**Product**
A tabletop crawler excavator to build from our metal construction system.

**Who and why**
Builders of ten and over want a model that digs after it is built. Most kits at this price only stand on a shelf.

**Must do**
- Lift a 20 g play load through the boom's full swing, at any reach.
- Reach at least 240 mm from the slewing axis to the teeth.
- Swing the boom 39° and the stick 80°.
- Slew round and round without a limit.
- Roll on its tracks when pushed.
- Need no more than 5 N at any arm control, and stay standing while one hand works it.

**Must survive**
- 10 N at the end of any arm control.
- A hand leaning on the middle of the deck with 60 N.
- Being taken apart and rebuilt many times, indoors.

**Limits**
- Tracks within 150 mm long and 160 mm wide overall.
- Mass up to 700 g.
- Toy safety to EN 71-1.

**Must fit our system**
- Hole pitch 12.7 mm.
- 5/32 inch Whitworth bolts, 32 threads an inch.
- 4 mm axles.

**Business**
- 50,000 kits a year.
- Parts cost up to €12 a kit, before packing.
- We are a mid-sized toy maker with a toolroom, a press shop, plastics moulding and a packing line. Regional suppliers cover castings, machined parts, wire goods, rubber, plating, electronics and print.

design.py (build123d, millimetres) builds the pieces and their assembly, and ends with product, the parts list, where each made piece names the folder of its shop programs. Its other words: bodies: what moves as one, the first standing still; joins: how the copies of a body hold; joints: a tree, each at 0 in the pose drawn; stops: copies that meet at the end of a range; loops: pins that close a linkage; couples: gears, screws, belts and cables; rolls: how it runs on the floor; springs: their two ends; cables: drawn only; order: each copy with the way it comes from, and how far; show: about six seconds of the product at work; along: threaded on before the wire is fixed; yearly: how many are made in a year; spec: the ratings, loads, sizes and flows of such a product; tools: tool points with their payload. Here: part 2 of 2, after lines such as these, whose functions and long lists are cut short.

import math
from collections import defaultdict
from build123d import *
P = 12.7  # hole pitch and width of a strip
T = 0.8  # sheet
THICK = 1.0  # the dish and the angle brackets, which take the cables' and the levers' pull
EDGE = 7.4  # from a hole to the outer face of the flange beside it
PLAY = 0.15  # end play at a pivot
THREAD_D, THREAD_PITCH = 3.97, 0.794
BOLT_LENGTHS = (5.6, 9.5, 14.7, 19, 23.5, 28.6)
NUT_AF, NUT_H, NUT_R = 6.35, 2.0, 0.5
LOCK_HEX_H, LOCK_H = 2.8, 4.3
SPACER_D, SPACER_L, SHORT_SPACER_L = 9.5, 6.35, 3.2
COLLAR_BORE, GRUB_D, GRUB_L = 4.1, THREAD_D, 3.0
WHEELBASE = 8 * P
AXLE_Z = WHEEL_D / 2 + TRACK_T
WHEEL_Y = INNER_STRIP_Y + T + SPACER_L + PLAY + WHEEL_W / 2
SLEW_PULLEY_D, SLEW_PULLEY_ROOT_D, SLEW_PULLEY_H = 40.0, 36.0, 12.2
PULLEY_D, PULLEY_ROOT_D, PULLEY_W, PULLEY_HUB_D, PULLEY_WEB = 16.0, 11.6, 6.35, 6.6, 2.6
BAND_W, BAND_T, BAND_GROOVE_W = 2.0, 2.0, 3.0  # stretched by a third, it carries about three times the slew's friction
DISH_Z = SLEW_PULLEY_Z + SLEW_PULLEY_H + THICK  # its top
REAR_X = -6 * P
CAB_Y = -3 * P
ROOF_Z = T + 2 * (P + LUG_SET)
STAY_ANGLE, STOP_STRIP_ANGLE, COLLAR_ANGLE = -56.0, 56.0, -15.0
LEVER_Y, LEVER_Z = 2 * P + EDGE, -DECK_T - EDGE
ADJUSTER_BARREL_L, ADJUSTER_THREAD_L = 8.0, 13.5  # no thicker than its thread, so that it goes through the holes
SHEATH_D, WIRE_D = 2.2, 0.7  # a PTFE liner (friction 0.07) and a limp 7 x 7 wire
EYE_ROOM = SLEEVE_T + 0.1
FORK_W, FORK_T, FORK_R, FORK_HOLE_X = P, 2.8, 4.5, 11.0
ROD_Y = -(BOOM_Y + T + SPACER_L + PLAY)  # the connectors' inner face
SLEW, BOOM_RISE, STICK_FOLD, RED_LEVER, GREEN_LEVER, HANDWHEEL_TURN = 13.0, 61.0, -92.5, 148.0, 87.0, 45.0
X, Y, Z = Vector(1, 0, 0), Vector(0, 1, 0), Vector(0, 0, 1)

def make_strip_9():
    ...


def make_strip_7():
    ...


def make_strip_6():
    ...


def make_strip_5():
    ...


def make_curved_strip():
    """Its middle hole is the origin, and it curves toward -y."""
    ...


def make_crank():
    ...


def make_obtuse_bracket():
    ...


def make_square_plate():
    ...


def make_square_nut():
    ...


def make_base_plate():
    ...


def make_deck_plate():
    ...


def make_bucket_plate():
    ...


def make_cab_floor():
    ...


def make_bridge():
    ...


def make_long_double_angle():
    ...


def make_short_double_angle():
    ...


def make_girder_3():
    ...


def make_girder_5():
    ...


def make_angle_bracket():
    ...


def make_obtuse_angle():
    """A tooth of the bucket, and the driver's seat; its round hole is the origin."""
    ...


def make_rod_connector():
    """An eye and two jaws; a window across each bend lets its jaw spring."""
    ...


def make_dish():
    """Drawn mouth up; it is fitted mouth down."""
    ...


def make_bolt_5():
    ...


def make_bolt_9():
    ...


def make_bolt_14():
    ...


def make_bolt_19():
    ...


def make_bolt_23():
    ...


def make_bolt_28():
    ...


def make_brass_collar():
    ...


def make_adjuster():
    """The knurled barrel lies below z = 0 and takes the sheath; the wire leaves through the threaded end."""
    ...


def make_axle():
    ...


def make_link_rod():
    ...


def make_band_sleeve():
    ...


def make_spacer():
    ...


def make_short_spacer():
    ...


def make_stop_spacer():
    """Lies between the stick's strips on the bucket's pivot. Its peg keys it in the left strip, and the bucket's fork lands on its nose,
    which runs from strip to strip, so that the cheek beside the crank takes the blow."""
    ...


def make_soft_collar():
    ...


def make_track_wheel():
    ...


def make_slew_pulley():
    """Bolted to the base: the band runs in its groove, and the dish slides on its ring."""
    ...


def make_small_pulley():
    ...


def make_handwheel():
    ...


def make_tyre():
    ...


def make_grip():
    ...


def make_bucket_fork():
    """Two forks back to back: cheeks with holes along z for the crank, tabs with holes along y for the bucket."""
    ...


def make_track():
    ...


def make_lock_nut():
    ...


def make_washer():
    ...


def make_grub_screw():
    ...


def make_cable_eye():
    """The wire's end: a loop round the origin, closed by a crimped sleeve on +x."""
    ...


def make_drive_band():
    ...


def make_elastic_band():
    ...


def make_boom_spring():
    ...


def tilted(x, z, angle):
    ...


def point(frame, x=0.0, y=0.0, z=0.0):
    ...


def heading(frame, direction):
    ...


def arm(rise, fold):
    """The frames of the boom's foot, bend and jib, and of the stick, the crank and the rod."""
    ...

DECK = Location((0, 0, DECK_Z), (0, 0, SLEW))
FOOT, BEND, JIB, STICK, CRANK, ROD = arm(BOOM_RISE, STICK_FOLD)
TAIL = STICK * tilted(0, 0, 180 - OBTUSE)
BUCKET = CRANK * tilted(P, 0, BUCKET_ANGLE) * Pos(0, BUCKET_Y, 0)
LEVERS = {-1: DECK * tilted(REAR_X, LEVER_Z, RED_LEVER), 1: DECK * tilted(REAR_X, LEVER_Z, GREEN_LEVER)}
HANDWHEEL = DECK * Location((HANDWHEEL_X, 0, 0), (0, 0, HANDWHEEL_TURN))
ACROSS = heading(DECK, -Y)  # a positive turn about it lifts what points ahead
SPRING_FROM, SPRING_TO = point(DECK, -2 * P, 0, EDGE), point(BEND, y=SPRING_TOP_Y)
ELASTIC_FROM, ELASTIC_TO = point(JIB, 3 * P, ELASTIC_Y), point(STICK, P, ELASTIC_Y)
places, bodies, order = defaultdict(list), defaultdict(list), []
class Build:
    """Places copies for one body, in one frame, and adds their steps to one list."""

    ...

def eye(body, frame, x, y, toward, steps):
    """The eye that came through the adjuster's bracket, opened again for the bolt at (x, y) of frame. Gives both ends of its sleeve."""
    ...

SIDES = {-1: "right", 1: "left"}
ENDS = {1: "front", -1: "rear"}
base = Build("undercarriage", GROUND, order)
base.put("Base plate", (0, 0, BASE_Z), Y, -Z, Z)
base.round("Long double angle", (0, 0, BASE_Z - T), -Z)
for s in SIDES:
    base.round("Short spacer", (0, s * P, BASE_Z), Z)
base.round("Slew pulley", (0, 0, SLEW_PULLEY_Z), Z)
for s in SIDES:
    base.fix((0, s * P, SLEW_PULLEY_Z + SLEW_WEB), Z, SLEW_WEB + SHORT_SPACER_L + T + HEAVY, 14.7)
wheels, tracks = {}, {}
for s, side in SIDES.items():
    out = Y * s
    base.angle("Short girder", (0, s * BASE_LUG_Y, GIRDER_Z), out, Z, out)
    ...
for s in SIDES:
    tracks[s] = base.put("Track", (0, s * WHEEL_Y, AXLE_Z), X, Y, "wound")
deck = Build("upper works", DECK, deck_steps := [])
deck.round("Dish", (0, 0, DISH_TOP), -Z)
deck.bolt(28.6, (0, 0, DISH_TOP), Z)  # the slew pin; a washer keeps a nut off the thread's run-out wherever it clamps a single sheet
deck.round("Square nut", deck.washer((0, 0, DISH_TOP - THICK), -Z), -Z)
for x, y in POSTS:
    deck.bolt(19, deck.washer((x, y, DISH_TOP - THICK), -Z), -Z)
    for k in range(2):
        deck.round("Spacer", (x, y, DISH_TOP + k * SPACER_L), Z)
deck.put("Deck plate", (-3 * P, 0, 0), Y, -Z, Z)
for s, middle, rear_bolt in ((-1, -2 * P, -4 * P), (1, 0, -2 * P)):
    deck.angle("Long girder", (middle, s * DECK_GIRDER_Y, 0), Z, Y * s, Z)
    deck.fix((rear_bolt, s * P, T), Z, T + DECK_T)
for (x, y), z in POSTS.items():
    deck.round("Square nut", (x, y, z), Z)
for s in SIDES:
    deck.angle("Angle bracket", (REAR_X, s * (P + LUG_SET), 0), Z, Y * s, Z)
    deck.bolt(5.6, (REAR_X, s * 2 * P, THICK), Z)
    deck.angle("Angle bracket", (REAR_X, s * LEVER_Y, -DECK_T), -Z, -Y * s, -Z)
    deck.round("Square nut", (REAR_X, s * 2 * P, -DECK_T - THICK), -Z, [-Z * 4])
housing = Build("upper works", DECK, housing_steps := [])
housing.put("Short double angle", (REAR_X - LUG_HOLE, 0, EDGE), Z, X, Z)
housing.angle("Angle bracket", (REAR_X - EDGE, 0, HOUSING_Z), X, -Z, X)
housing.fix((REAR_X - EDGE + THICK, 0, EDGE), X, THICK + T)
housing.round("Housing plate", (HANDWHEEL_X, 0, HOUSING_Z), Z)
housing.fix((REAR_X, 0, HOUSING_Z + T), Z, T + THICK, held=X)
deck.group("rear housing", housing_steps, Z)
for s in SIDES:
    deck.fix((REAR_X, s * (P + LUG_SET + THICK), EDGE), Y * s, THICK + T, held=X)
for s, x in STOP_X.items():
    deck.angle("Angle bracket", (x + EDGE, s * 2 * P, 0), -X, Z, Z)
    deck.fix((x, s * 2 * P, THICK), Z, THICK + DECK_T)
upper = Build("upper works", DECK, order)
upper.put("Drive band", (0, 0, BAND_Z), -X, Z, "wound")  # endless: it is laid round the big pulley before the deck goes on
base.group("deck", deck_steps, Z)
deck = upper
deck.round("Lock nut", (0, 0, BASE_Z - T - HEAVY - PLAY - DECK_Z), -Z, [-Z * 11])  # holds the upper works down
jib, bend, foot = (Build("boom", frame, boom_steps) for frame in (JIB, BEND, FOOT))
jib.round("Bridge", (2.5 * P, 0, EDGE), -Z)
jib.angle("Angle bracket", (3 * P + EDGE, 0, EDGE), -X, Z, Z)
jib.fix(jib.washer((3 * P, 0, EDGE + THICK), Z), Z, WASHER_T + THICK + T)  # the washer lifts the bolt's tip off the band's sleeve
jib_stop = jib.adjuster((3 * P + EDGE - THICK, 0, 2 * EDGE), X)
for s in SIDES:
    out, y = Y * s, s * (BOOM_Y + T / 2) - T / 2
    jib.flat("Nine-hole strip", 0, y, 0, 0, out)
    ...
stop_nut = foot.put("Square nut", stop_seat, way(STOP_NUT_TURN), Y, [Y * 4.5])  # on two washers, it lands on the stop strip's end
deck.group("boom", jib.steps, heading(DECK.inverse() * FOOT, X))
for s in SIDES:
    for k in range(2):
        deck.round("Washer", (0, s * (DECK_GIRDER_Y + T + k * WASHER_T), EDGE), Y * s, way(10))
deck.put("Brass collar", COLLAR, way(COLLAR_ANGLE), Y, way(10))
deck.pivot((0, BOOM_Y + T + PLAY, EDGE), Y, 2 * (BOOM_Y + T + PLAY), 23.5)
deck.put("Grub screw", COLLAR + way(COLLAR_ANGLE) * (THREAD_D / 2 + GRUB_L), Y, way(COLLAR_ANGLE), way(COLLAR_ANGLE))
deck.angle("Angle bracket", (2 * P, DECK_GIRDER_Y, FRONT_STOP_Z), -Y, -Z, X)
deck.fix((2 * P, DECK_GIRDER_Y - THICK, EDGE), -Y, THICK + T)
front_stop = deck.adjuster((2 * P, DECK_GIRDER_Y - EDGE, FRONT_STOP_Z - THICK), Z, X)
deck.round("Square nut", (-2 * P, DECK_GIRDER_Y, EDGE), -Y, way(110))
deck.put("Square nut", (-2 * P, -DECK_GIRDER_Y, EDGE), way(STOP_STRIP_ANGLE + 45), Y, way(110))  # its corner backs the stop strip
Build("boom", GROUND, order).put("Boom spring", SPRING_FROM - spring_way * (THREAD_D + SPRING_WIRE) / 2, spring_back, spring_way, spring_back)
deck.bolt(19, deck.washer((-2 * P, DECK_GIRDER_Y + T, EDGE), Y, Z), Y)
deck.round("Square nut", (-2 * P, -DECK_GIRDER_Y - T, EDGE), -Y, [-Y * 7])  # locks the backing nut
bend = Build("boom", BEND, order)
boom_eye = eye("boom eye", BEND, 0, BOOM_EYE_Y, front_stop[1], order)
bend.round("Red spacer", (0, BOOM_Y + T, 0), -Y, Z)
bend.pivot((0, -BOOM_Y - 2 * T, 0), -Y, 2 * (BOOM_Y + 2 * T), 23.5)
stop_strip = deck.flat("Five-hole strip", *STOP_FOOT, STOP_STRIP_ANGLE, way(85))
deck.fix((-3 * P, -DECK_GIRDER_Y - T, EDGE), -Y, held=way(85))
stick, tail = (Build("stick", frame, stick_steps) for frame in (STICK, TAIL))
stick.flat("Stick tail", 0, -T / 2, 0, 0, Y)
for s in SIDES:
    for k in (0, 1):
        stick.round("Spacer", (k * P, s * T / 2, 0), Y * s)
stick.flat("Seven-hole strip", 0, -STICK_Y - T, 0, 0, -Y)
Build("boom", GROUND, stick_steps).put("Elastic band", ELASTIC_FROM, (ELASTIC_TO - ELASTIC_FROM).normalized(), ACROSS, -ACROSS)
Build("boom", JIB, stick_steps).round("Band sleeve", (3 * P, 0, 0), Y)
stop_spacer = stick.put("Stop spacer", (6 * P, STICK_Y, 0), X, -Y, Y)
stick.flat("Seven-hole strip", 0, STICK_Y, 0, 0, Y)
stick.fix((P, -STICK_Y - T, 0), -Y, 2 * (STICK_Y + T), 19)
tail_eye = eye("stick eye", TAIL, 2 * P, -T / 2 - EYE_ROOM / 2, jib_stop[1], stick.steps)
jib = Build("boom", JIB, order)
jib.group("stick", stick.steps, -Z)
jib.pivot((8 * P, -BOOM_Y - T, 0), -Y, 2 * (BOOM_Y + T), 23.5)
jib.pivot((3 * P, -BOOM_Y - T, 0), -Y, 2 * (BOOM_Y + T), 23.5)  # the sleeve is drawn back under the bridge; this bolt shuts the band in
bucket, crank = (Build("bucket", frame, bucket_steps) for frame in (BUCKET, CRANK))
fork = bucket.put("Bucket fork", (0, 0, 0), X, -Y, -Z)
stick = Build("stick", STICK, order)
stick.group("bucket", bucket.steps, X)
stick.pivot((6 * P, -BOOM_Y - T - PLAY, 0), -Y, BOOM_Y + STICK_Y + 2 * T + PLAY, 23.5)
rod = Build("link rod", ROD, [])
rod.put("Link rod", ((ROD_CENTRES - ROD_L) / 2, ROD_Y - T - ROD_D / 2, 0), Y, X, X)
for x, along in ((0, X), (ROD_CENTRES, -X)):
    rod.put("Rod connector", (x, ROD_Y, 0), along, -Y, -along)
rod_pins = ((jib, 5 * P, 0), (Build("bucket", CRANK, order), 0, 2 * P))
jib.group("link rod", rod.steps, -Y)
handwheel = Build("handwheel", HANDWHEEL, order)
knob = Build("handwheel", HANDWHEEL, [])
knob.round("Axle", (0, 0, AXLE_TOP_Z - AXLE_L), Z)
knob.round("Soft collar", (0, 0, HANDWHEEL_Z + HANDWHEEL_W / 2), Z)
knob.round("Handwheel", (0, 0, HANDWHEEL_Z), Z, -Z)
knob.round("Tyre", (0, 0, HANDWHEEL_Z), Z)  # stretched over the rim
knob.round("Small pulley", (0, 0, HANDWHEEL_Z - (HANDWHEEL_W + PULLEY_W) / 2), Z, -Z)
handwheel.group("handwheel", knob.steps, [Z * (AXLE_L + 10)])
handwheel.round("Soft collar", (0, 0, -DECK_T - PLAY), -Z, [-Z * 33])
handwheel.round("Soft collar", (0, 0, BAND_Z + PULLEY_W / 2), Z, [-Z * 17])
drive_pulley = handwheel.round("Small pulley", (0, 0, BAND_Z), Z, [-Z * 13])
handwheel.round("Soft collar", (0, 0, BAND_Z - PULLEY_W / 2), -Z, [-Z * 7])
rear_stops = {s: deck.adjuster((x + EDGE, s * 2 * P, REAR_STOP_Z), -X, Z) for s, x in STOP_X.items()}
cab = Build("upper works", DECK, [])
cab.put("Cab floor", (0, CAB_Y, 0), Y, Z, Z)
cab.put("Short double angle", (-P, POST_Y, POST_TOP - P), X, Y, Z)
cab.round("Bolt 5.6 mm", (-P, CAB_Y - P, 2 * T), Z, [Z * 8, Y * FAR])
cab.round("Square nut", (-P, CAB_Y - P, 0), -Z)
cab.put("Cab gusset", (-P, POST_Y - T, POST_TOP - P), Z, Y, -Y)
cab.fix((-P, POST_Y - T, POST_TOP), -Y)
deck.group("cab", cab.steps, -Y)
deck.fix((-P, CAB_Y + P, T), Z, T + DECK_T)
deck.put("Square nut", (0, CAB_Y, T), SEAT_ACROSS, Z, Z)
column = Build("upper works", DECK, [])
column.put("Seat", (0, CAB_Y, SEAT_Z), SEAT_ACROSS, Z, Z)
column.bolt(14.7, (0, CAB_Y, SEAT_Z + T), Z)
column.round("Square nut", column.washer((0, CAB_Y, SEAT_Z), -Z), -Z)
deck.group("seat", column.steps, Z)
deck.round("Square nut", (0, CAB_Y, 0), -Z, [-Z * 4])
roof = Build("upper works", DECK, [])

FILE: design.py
STAY_Y, STAY_Z = CAB_Y + P + EDGE, ROOF_Z + T + EDGE
roof.round("Cab roof", (0, CAB_Y, ROOF_Z), Z)
roof.angle("Angle bracket", (-P, STAY_Y, ROOF_Z + T), Z, -Y, Z)
roof.fix((-P, CAB_Y + P, ROOF_Z + T + THICK), Z, THICK + T)
roof.flat("Five-hole strip", -P, STAY_Y, STAY_Z, STAY_ANGLE, Y)
roof.fix((-P, STAY_Y + T, STAY_Z), Y, T + THICK)
deck.group("roof", roof.steps, Z)
deck.fix((-P, CAB_Y - P, ROOF_Z + T), Z, held=X)

# Levers
lever_eyes = {}
for s, colour in ((-1, "red"), (1, "green")):
    out, y = Y * s, LEVER_Y + PLAY
    lever = Build(f"{colour} lever", LEVERS[s], [])
    lever.put("Five-hole strip", (0, s * y, 0), X, out, out)
    lever.round(f"{colour.title()} grip", (3 * P, s * y, 0), -out)
    lever.fix((4 * P, s * (y + T), 0), out, T + SPACER_L, 9.5)
    lever_eyes[s] = eye(f"{colour} eye", LEVERS[s], 2 * P, s * (y - SPACER_L - EYE_ROOM / 2), rear_stops[s][1], lever.steps)
    lever.pivot((2 * P, s * (y - SPACER_L - EYE_ROOM), 0), -out, EYE_ROOM + SPACER_L + T, 14.7)
    deck.group(f"{colour} lever", lever.steps, out)
    deck.pivot((REAR_X, s * (y + T + PLAY), LEVER_Z), out, T + THICK + 2 * PLAY, 9.5, held=-Z)


def copies(name, piece):
    return [place * piece for place in places[name]]


if __name__ == "__main__":
    assembly = Compound(children=[
        *copies("Base plate", make_base_plate()),  # Base plate
        *copies("Long double angle", make_long_double_angle()),  # Long double angle
        *copies("Short double angle", make_short_double_angle()),  # Short double angle
        *copies("Short girder", make_girder_3()),  # Short girder
        *copies("Long girder", make_girder_5()),  # Long girder
        *copies("Nine-hole strip", make_strip_9()),  # Nine-hole strip
        *copies("Seven-hole strip", make_strip_7()),  # Seven-hole strip
        *copies("Six-hole strip", make_strip_6()),  # Six-hole strip
        *copies("Five-hole strip", make_strip_5()),  # Five-hole strip
        *copies("Curved strip", make_curved_strip()),  # Curved strip
        *copies("Angle bracket", make_angle_bracket()),  # Angle bracket
        *copies("Deck plate", make_deck_plate()),  # Deck plate
        *copies("Housing plate", make_square_plate()),  # Housing plate
        *copies("Cab roof", make_square_plate()),  # Cab roof
        *copies("Cab floor", make_cab_floor()),  # Cab floor
        *copies("Cab gusset", make_obtuse_bracket()),  # Cab gusset
        *copies("Stick tail", make_obtuse_bracket()),  # Stick tail
        *copies("Seat", make_obtuse_angle()),  # Seat
        *copies("Bridge", make_bridge()),  # Bridge
        *copies("Crank", make_crank()),  # Crank
        *copies("Bucket plate", make_bucket_plate()),  # Bucket plate
        *copies("Tooth", make_obtuse_angle()),  # Tooth
        *copies("Rod connector", make_rod_connector()),  # Rod connector
        *copies("Dish", make_dish()),  # Dish
        *copies("Track", make_track()),  # Track
        *copies("Track wheel", make_track_wheel()),  # Track wheel
        *copies("Slew pulley", make_slew_pulley()),  # Slew pulley
        *copies("Small pulley", make_small_pulley()),  # Small pulley
        *copies("Handwheel", make_handwheel()),  # Handwheel
        *copies("Tyre", make_tyre()),  # Tyre
        *copies("Soft collar", make_soft_collar()),  # Soft collar
        *copies("Spacer", make_spacer()),  # Spacer
        *copies("Red spacer", make_spacer()),  # Red spacer
        *copies("Green spacer", make_spacer()),  # Green spacer
        *copies("Short spacer", make_short_spacer()),  # Short spacer
        *copies("Stop spacer", make_stop_spacer()),  # Stop spacer
        *copies("Band sleeve", make_band_sleeve()),  # Band sleeve
        *copies("Red grip", make_grip()),  # Red grip
        *copies("Green grip", make_grip()),  # Green grip
        *copies("Bucket fork", make_bucket_fork()),  # Bucket fork
        *copies("Link rod", make_link_rod()),  # Link rod
        *copies("Axle", make_axle()),  # Axle
        *copies("Brass collar", make_brass_collar()),  # Brass collar
        *copies("Adjuster", make_adjuster()),  # Adjuster
        *copies("Boom spring", make_boom_spring()),  # Boom spring
        *copies("Bolt 5.6 mm", make_bolt_5()),  # Bolt 5.6 mm
        *copies("Bolt 9.5 mm", make_bolt_9()),  # Bolt 9.5 mm
        *copies("Bolt 14.7 mm", make_bolt_14()),  # Bolt 14.7 mm
        *copies("Bolt 19 mm", make_bolt_19()),  # Bolt 19 mm
        *copies("Bolt 23.5 mm", make_bolt_23()),  # Bolt 23.5 mm
        *copies("Bolt 28.6 mm", make_bolt_28()),  # Bolt 28.6 mm
        *copies("Square nut", make_square_nut()),  # Square nut
        *copies("Lock nut", make_lock_nut()),  # Lock nut
        *copies("Washer", make_washer()),  # Washer
        *copies("Grub screw", make_grub_screw()),  # Grub screw
        *copies("Cable eye", make_cable_eye()),  # Cable eye
        *copies("Drive band", make_drive_band()),  # Drive band
        *copies("Elastic band", make_elastic_band()),  # Elastic band
    ])

ZINC, BLUE, BLACK, ORANGE, RED, GREEN = "zinc steel", "#74b9c6 paint", "#1c1c1c plastic", "#f0440e plastic", "#d0142c plastic", "#72d02c plastic"


def made(folder, material, finish, **more):
    return {"folder": folder, "material": material, "finish": finish, **more}


def stamped(folder, finish=ZINC, **more):
    return made(folder, "steel DC01", finish, **more)


def whitworth(male, start, end):
    return [{"male": male, "d": THREAD_D, "pitch": THREAD_PITCH, "from": [0, 0, start], "to": [0, 0, end]}]


def hinge(name, on, moves, at, axis=ACROSS, **more):
    return {"name": name, "type": "hinge", "on": on, "moves": moves, "at": at, "axis": axis, **more}


def bowden(side, colour, link, bends, far_body, far_stop, far_eye):
    """The sheath and the wire of one cable, from a lever to a link."""
    def leg(body, start, end):
        return [[body, spot, (end - start).normalized()] for spot in (start, end)]

    (near_seat, near_tip), (far_seat, far_tip) = rear_stops[side], far_stop
    near, far = leg("upper works", near_tip, near_seat), leg(far_body, far_seat, far_tip)
    middle = [[body, point(frame, *spot), heading(frame, toward).normalized()] for body, frame, spot, toward in bends]
    first, last = leg(f"{colour} lever", *lever_eyes[side]), leg(link, *far_eye[::-1])
    first[1][0], last[0][0] = f"{colour} eye", f"{link} eye"
    return [{"d": SHEATH_D, "finish": "#202020 plastic", "through": [near[1], *middle, far[0]]},
            {"d": WIRE_D, "finish": "blackened steel", "through": [*first, *near, *middle, *far, *last]}]


# The sheaths' ways, bent to about R15 at the tightest: (body, frame, place, direction)
BOOM_SHEATH = [("upper works", DECK, spot, toward) for spot, toward in (
    ((-23.4, -2 * P, 5.4), (1, 0, -0.22)), ((-P, -2 * P, 5.3), (1, 0, 0.06)), ((8, -2 * P, 5.8), (1, 0, 0)), ((23.4, -2 * P, 4.6), (1, 0, -0.25)),  # through the cab
    ((51, -31.5, -7.5), (0.69, 0.09, -0.72)), ((57.5, -25, -21.5), (0.02, 0.65, -0.76)), ((51.5, -11, -30), (-0.62, 0.77, -0.12)), ((35.5, 1, -22.5), (-0.68, 0.16, 0.72)))]
STICK_SHEATH = (("upper works", DECK, (-3, 27, 12), (1, 0.1, 0.85)), ("upper works", DECK, (9, 26, 38), (0.3, -0.1, 1)), ("boom", JIB, (-10, 11, 8), (1, -0.45, 0.6)))
EYES = {"boom eye": "boom", "stick eye": "stick", "red eye": "red lever", "green eye": "green lever"}
BOOM_RANGE, STICK_RANGE = (-5.0, 34.9), (-24.7, 60.0)
SLEW_RATIO = (PULLEY_ROOT_D + BAND_T) / (SLEW_PULLEY_ROOT_D + BAND_T)  # the big pulley stands still, so the deck walks round it against the handwheel
BOOM_RATIO, STICK_RATIO = -0.75, 1.0  # degrees of the link for one of its lever; the mean of a ratio that changes along the stroke


def work(boom, stick, seconds, slew=0, roll=0):
    def aim(frame, x, toward):
        along = point(frame.inverse(), *toward) - X * x
        return math.degrees(math.atan2(along.Z, along.X))

    def swing(drawn, moved, x, toward):
        return round((aim(moved, x, toward) - aim(drawn, x, toward) + 180) % 360 - 180, 1)

    move = {"handwheel": round(-slew / SLEW_RATIO), "roll": roll,
            "boom eye": swing(BEND, arm(BOOM_RISE + boom, STICK_FOLD)[1], 0, front_stop[1]),
            "stick eye": swing(TAIL, TAIL * tilted(0, 0, stick), 2 * P, jib_stop[1])}
    for s, colour, angle in ((-1, "red", boom / BOOM_RATIO), (1, "green", stick / STICK_RATIO)):
        move |= {f"{colour} lever": angle, f"{colour} eye": swing(LEVERS[s], LEVERS[s] * tilted(0, 0, angle), 2 * P, rear_stops[s][1])}
    return {"move": move, "seconds": seconds}


product = {
    "name": "Construction-set crawler excavator",
    "yearly": 50000,
    "pieces": {
        "Base plate": stamped("base_plate"),
        "Long double angle": stamped("long_double_angle"),
        "Short double angle": stamped("short_double_angle"),
        "Short girder": stamped("girder_3"),
        "Long girder": stamped("girder_5"),
        "Nine-hole strip": stamped("strip_9"),
        "Seven-hole strip": stamped("strip_7"),
        "Six-hole strip": stamped("strip_6"),
        "Five-hole strip": stamped("strip_5"),
        "Curved strip": stamped("curved_strip", BLUE),
        "Angle bracket": stamped("angle_bracket"),
        "Deck plate": stamped("deck_plate", BLUE),
        "Housing plate": stamped("housing_plate"),
        "Cab roof": stamped("cab_roof", BLUE),
        "Cab floor": stamped("cab_floor", BLUE),
        "Cab gusset": stamped("cab_gusset"),
        "Stick tail": stamped("stick_tail", BLUE),
        "Seat": stamped("obtuse_angle"),
        "Bridge": stamped("bridge", BLUE),
        "Crank": stamped("crank"),
        "Bucket plate": stamped("bucket_plate", BLUE),
        "Tooth": stamped("obtuse_angle"),
        "Rod connector": stamped("rod_connector", flexible=True),
        "Dish": stamped("dish", "nickel"),
        "Track": made("track", "rubber NR", "black rubber"),
        "Track wheel": made("track_wheel", "ABS", "#d8300f plastic"),
        "Slew pulley": made("slew_pulley", "acetal (POM)", ORANGE),
        "Small pulley": made("small_pulley", "ABS", ORANGE),
        "Handwheel": made("handwheel", "ABS", ORANGE),
        "Tyre": made("tyre", "rubber NR", "black rubber"),
        "Soft collar": made("soft_collar", "silicone", "#f0e6e0 plastic"),
        "Spacer": made("spacer", "ABS", BLACK),
        "Red spacer": made("spacer", "ABS", RED),
        "Green spacer": made("spacer", "ABS", GREEN),
        "Short spacer": made("short_spacer", "ABS", BLACK),
        "Stop spacer": made("stop_spacer", "ABS", BLACK),
        "Band sleeve": made("band_sleeve", "ABS", BLACK),
        "Red grip": made("grip", "ABS", RED),
        "Green grip": made("grip", "ABS", GREEN),
        "Bucket fork": made("bucket_fork", "ABS", "#2c2e2e plastic"),
        "Link rod": made("link_rod", "ABS", "#ff5a0a plastic"),
        "Axle": made("axle", "cold-heading steel C10C", ZINC),
        "Brass collar": made("brass_collar", "brass C360", "brass",
                             threads=[{"male": False, "d": THREAD_D, "pitch": THREAD_PITCH, "from": [COLLAR_BORE / 2, 0, 0], "to": [SPACER_D / 2, 0, 0]}]),
        "Adjuster": made("adjuster", "cold-heading steel C10C", "blackened steel", threads=whitworth(True, ADJUSTER_THREAD_L, 2)),
        "Boom spring": made("boom_spring", "spring steel", "blackened steel"),
        **{f"Bolt {length} mm": made(f"bolt_{int(length)}", "cold-heading steel C10C", ZINC, threads=whitworth(True, -THREAD_PITCH, -length)) for length in BOLT_LENGTHS},
        "Square nut": stamped("square_nut", threads=whitworth(False, 0, NUT_H)),
        "Lock nut": {"bought": "nylon-insert lock nut 5/32 BSW", "material": "steel", "finish": ZINC, "grams": 0.6, "threads": whitworth(False, 0, LOCK_H)},
        "Washer": {"bought": "ISO7089 M4"},
        "Grub screw": {"bought": "grub screw 5/32 BSW, 3 long", "material": "steel", "finish": "blackened steel", "grams": 0.25, "threads": whitworth(True, 0, -GRUB_L)},
        "Cable eye": {"bought": "end of a finished Bowden cable, crimped at the works with its adjusters on the wire: soft eye and sleeve",
                      "material": "steel", "finish": "blackened steel", "grams": 0.3},
        "Drive band": {"bought": "square rubber drive belt 2 x 2, 160 long, 60 Shore A", "material": "rubber NR", "finish": "#e0c020 rubber", "grams": 0.7},
        "Elastic band": {"bought": "rubber band 4 x 1.2, 40 flat (80 round), 6.6 N at 146 round", "material": "rubber NR", "finish": "black rubber", "grams": 0.4},
    },
    "bodies": dict(bodies),
    "joins": [["Rod connector-1", "Link rod-1", "clamp"], ["Rod connector-2", "Link rod-1", "clamp"],
              *[[f"Soft collar-{k + 1}", "Axle-1", "press"] for k in range(len(places["Soft collar"]))]],
    "joints": [
        *[hinge(f"{SIDES[s]} {ENDS[e]} wheel", "undercarriage", f"{SIDES[s]} {ENDS[e]} wheel", [e * WHEELBASE / 2, s * WHEEL_Y, AXLE_Z], Y) for s, e in wheels],
        hinge("slew", "undercarriage", "upper works", [0, 0, DISH_Z], Z),
        hinge("handwheel", "upper works", "handwheel", point(HANDWHEEL), Z),
        hinge("boom", "upper works", "boom", point(FOOT), range=BOOM_RANGE),
        hinge("stick", "boom", "stick", point(STICK), range=STICK_RANGE),
        hinge("bucket", "stick", "bucket", point(CRANK)),
        hinge("link rod", "boom", "link rod", point(ROD, y=ROD_Y)),
        hinge("red lever", "upper works", "red lever", point(LEVERS[-1], y=-LEVER_Y), range=[a / BOOM_RATIO for a in BOOM_RANGE[::-1]], holds_by="hand", after={"green lever": 56}),
        hinge("green lever", "upper works", "green lever", point(LEVERS[1], y=LEVER_Y), range=[a / STICK_RATIO for a in STICK_RANGE], holds_by="hand", after={"red lever": -15}),
        *[hinge(body, on, body, place.position, slack=True) for (body, on), place in zip(EYES.items(), places["Cable eye"])],
    ],
    "stops": [{"joint": "boom", "at": BOOM_RANGE[1], "between": [stop_nut, stop_strip]},
              {"joint": "stick", "at": STICK_RANGE[0], "between": [fork, stop_spacer]}],
    "loops": [{"between": ["link rod", "bucket"], "at": point(CRANK, 0, ROD_Y, 2 * P), "axis": ACROSS}],
    "couples": [
        {"follows": "slew", "drive": "handwheel", "between": ["Slew pulley-1", drive_pulley], "belt": "Drive band-1", "ratio": -SLEW_RATIO},
        *[{"follows": f"{side} rear wheel", "drive": f"{side} front wheel", "between": [wheels[s, -1], wheels[s, 1]], "belt": tracks[s]} for s, side in SIDES.items()],
        {"follows": "boom", "drive": "red lever", "ratio": BOOM_RATIO, "cable": True},
        {"follows": "stick", "drive": "green lever", "ratio": STICK_RATIO, "cable": True},
    ],
    "springs": [{"copy": "Boom spring-1", "from": ["upper works", SPRING_FROM], "to": ["boom", SPRING_TO]},
                {"copy": "Elastic band-1", "from": ["boom", ELASTIC_FROM], "to": ["stick", ELASTIC_TO]}],
    # There are no electrics: two Bowden cables, each a lined sheath between its adjusters and a wire from eye to eye. Each comes finished, and goes in and out whole.
    "cables": [*bowden(-1, "red", "boom", BOOM_SHEATH, "upper works", front_stop, boom_eye), *bowden(1, "green", "stick", STICK_SHEATH, "boom", jib_stop, tail_eye)],
    "rolls": {"along": X, "wheels": [[f"{SIDES[s]} {ENDS[e]} wheel", wheel] for (s, e), wheel in wheels.items()]},
    "order": order,
    "tools": [{"on": "Bucket plate-1", "at": point(BUCKET, FORK_HOLE_X + P, 0, FORK_W), "payload_kg": 0.02}],
    "spec": {
        "grams": 605,
        "loads": [{"joint": "red lever", "newtons": 10}, {"joint": "green lever", "newtons": 10}],
        "work": [{"drive": "red lever", "by": "finger", "out": "boom", "travel": 39, "newtons": 50},
                 {"drive": "green lever", "by": "finger", "out": "stick", "travel": 80, "newtons": 25}],
    },
    "show": [
        work(24, 32, 0.7),  # lift and reach out
        work(20, 56, 0.5, roll=40),  # drive up
        work(3, 28, 0.6, roll=40),  # set the teeth down
        work(5, 12, 0.4, roll=40),  # scrape
        work(2, -17, 0.5, roll=40),  # curl the bucket
        work(32, -24, 0.8, roll=40),  # lift it, while the band folds the stick further
        work(32, -24, 0.9, slew=70, roll=40),  # slew
        work(28, 58, 0.7, slew=70, roll=40),  # tip it out
        work(12, 10, 0.8),  # and back
        work(0, 0, 0.3),
    ],
}
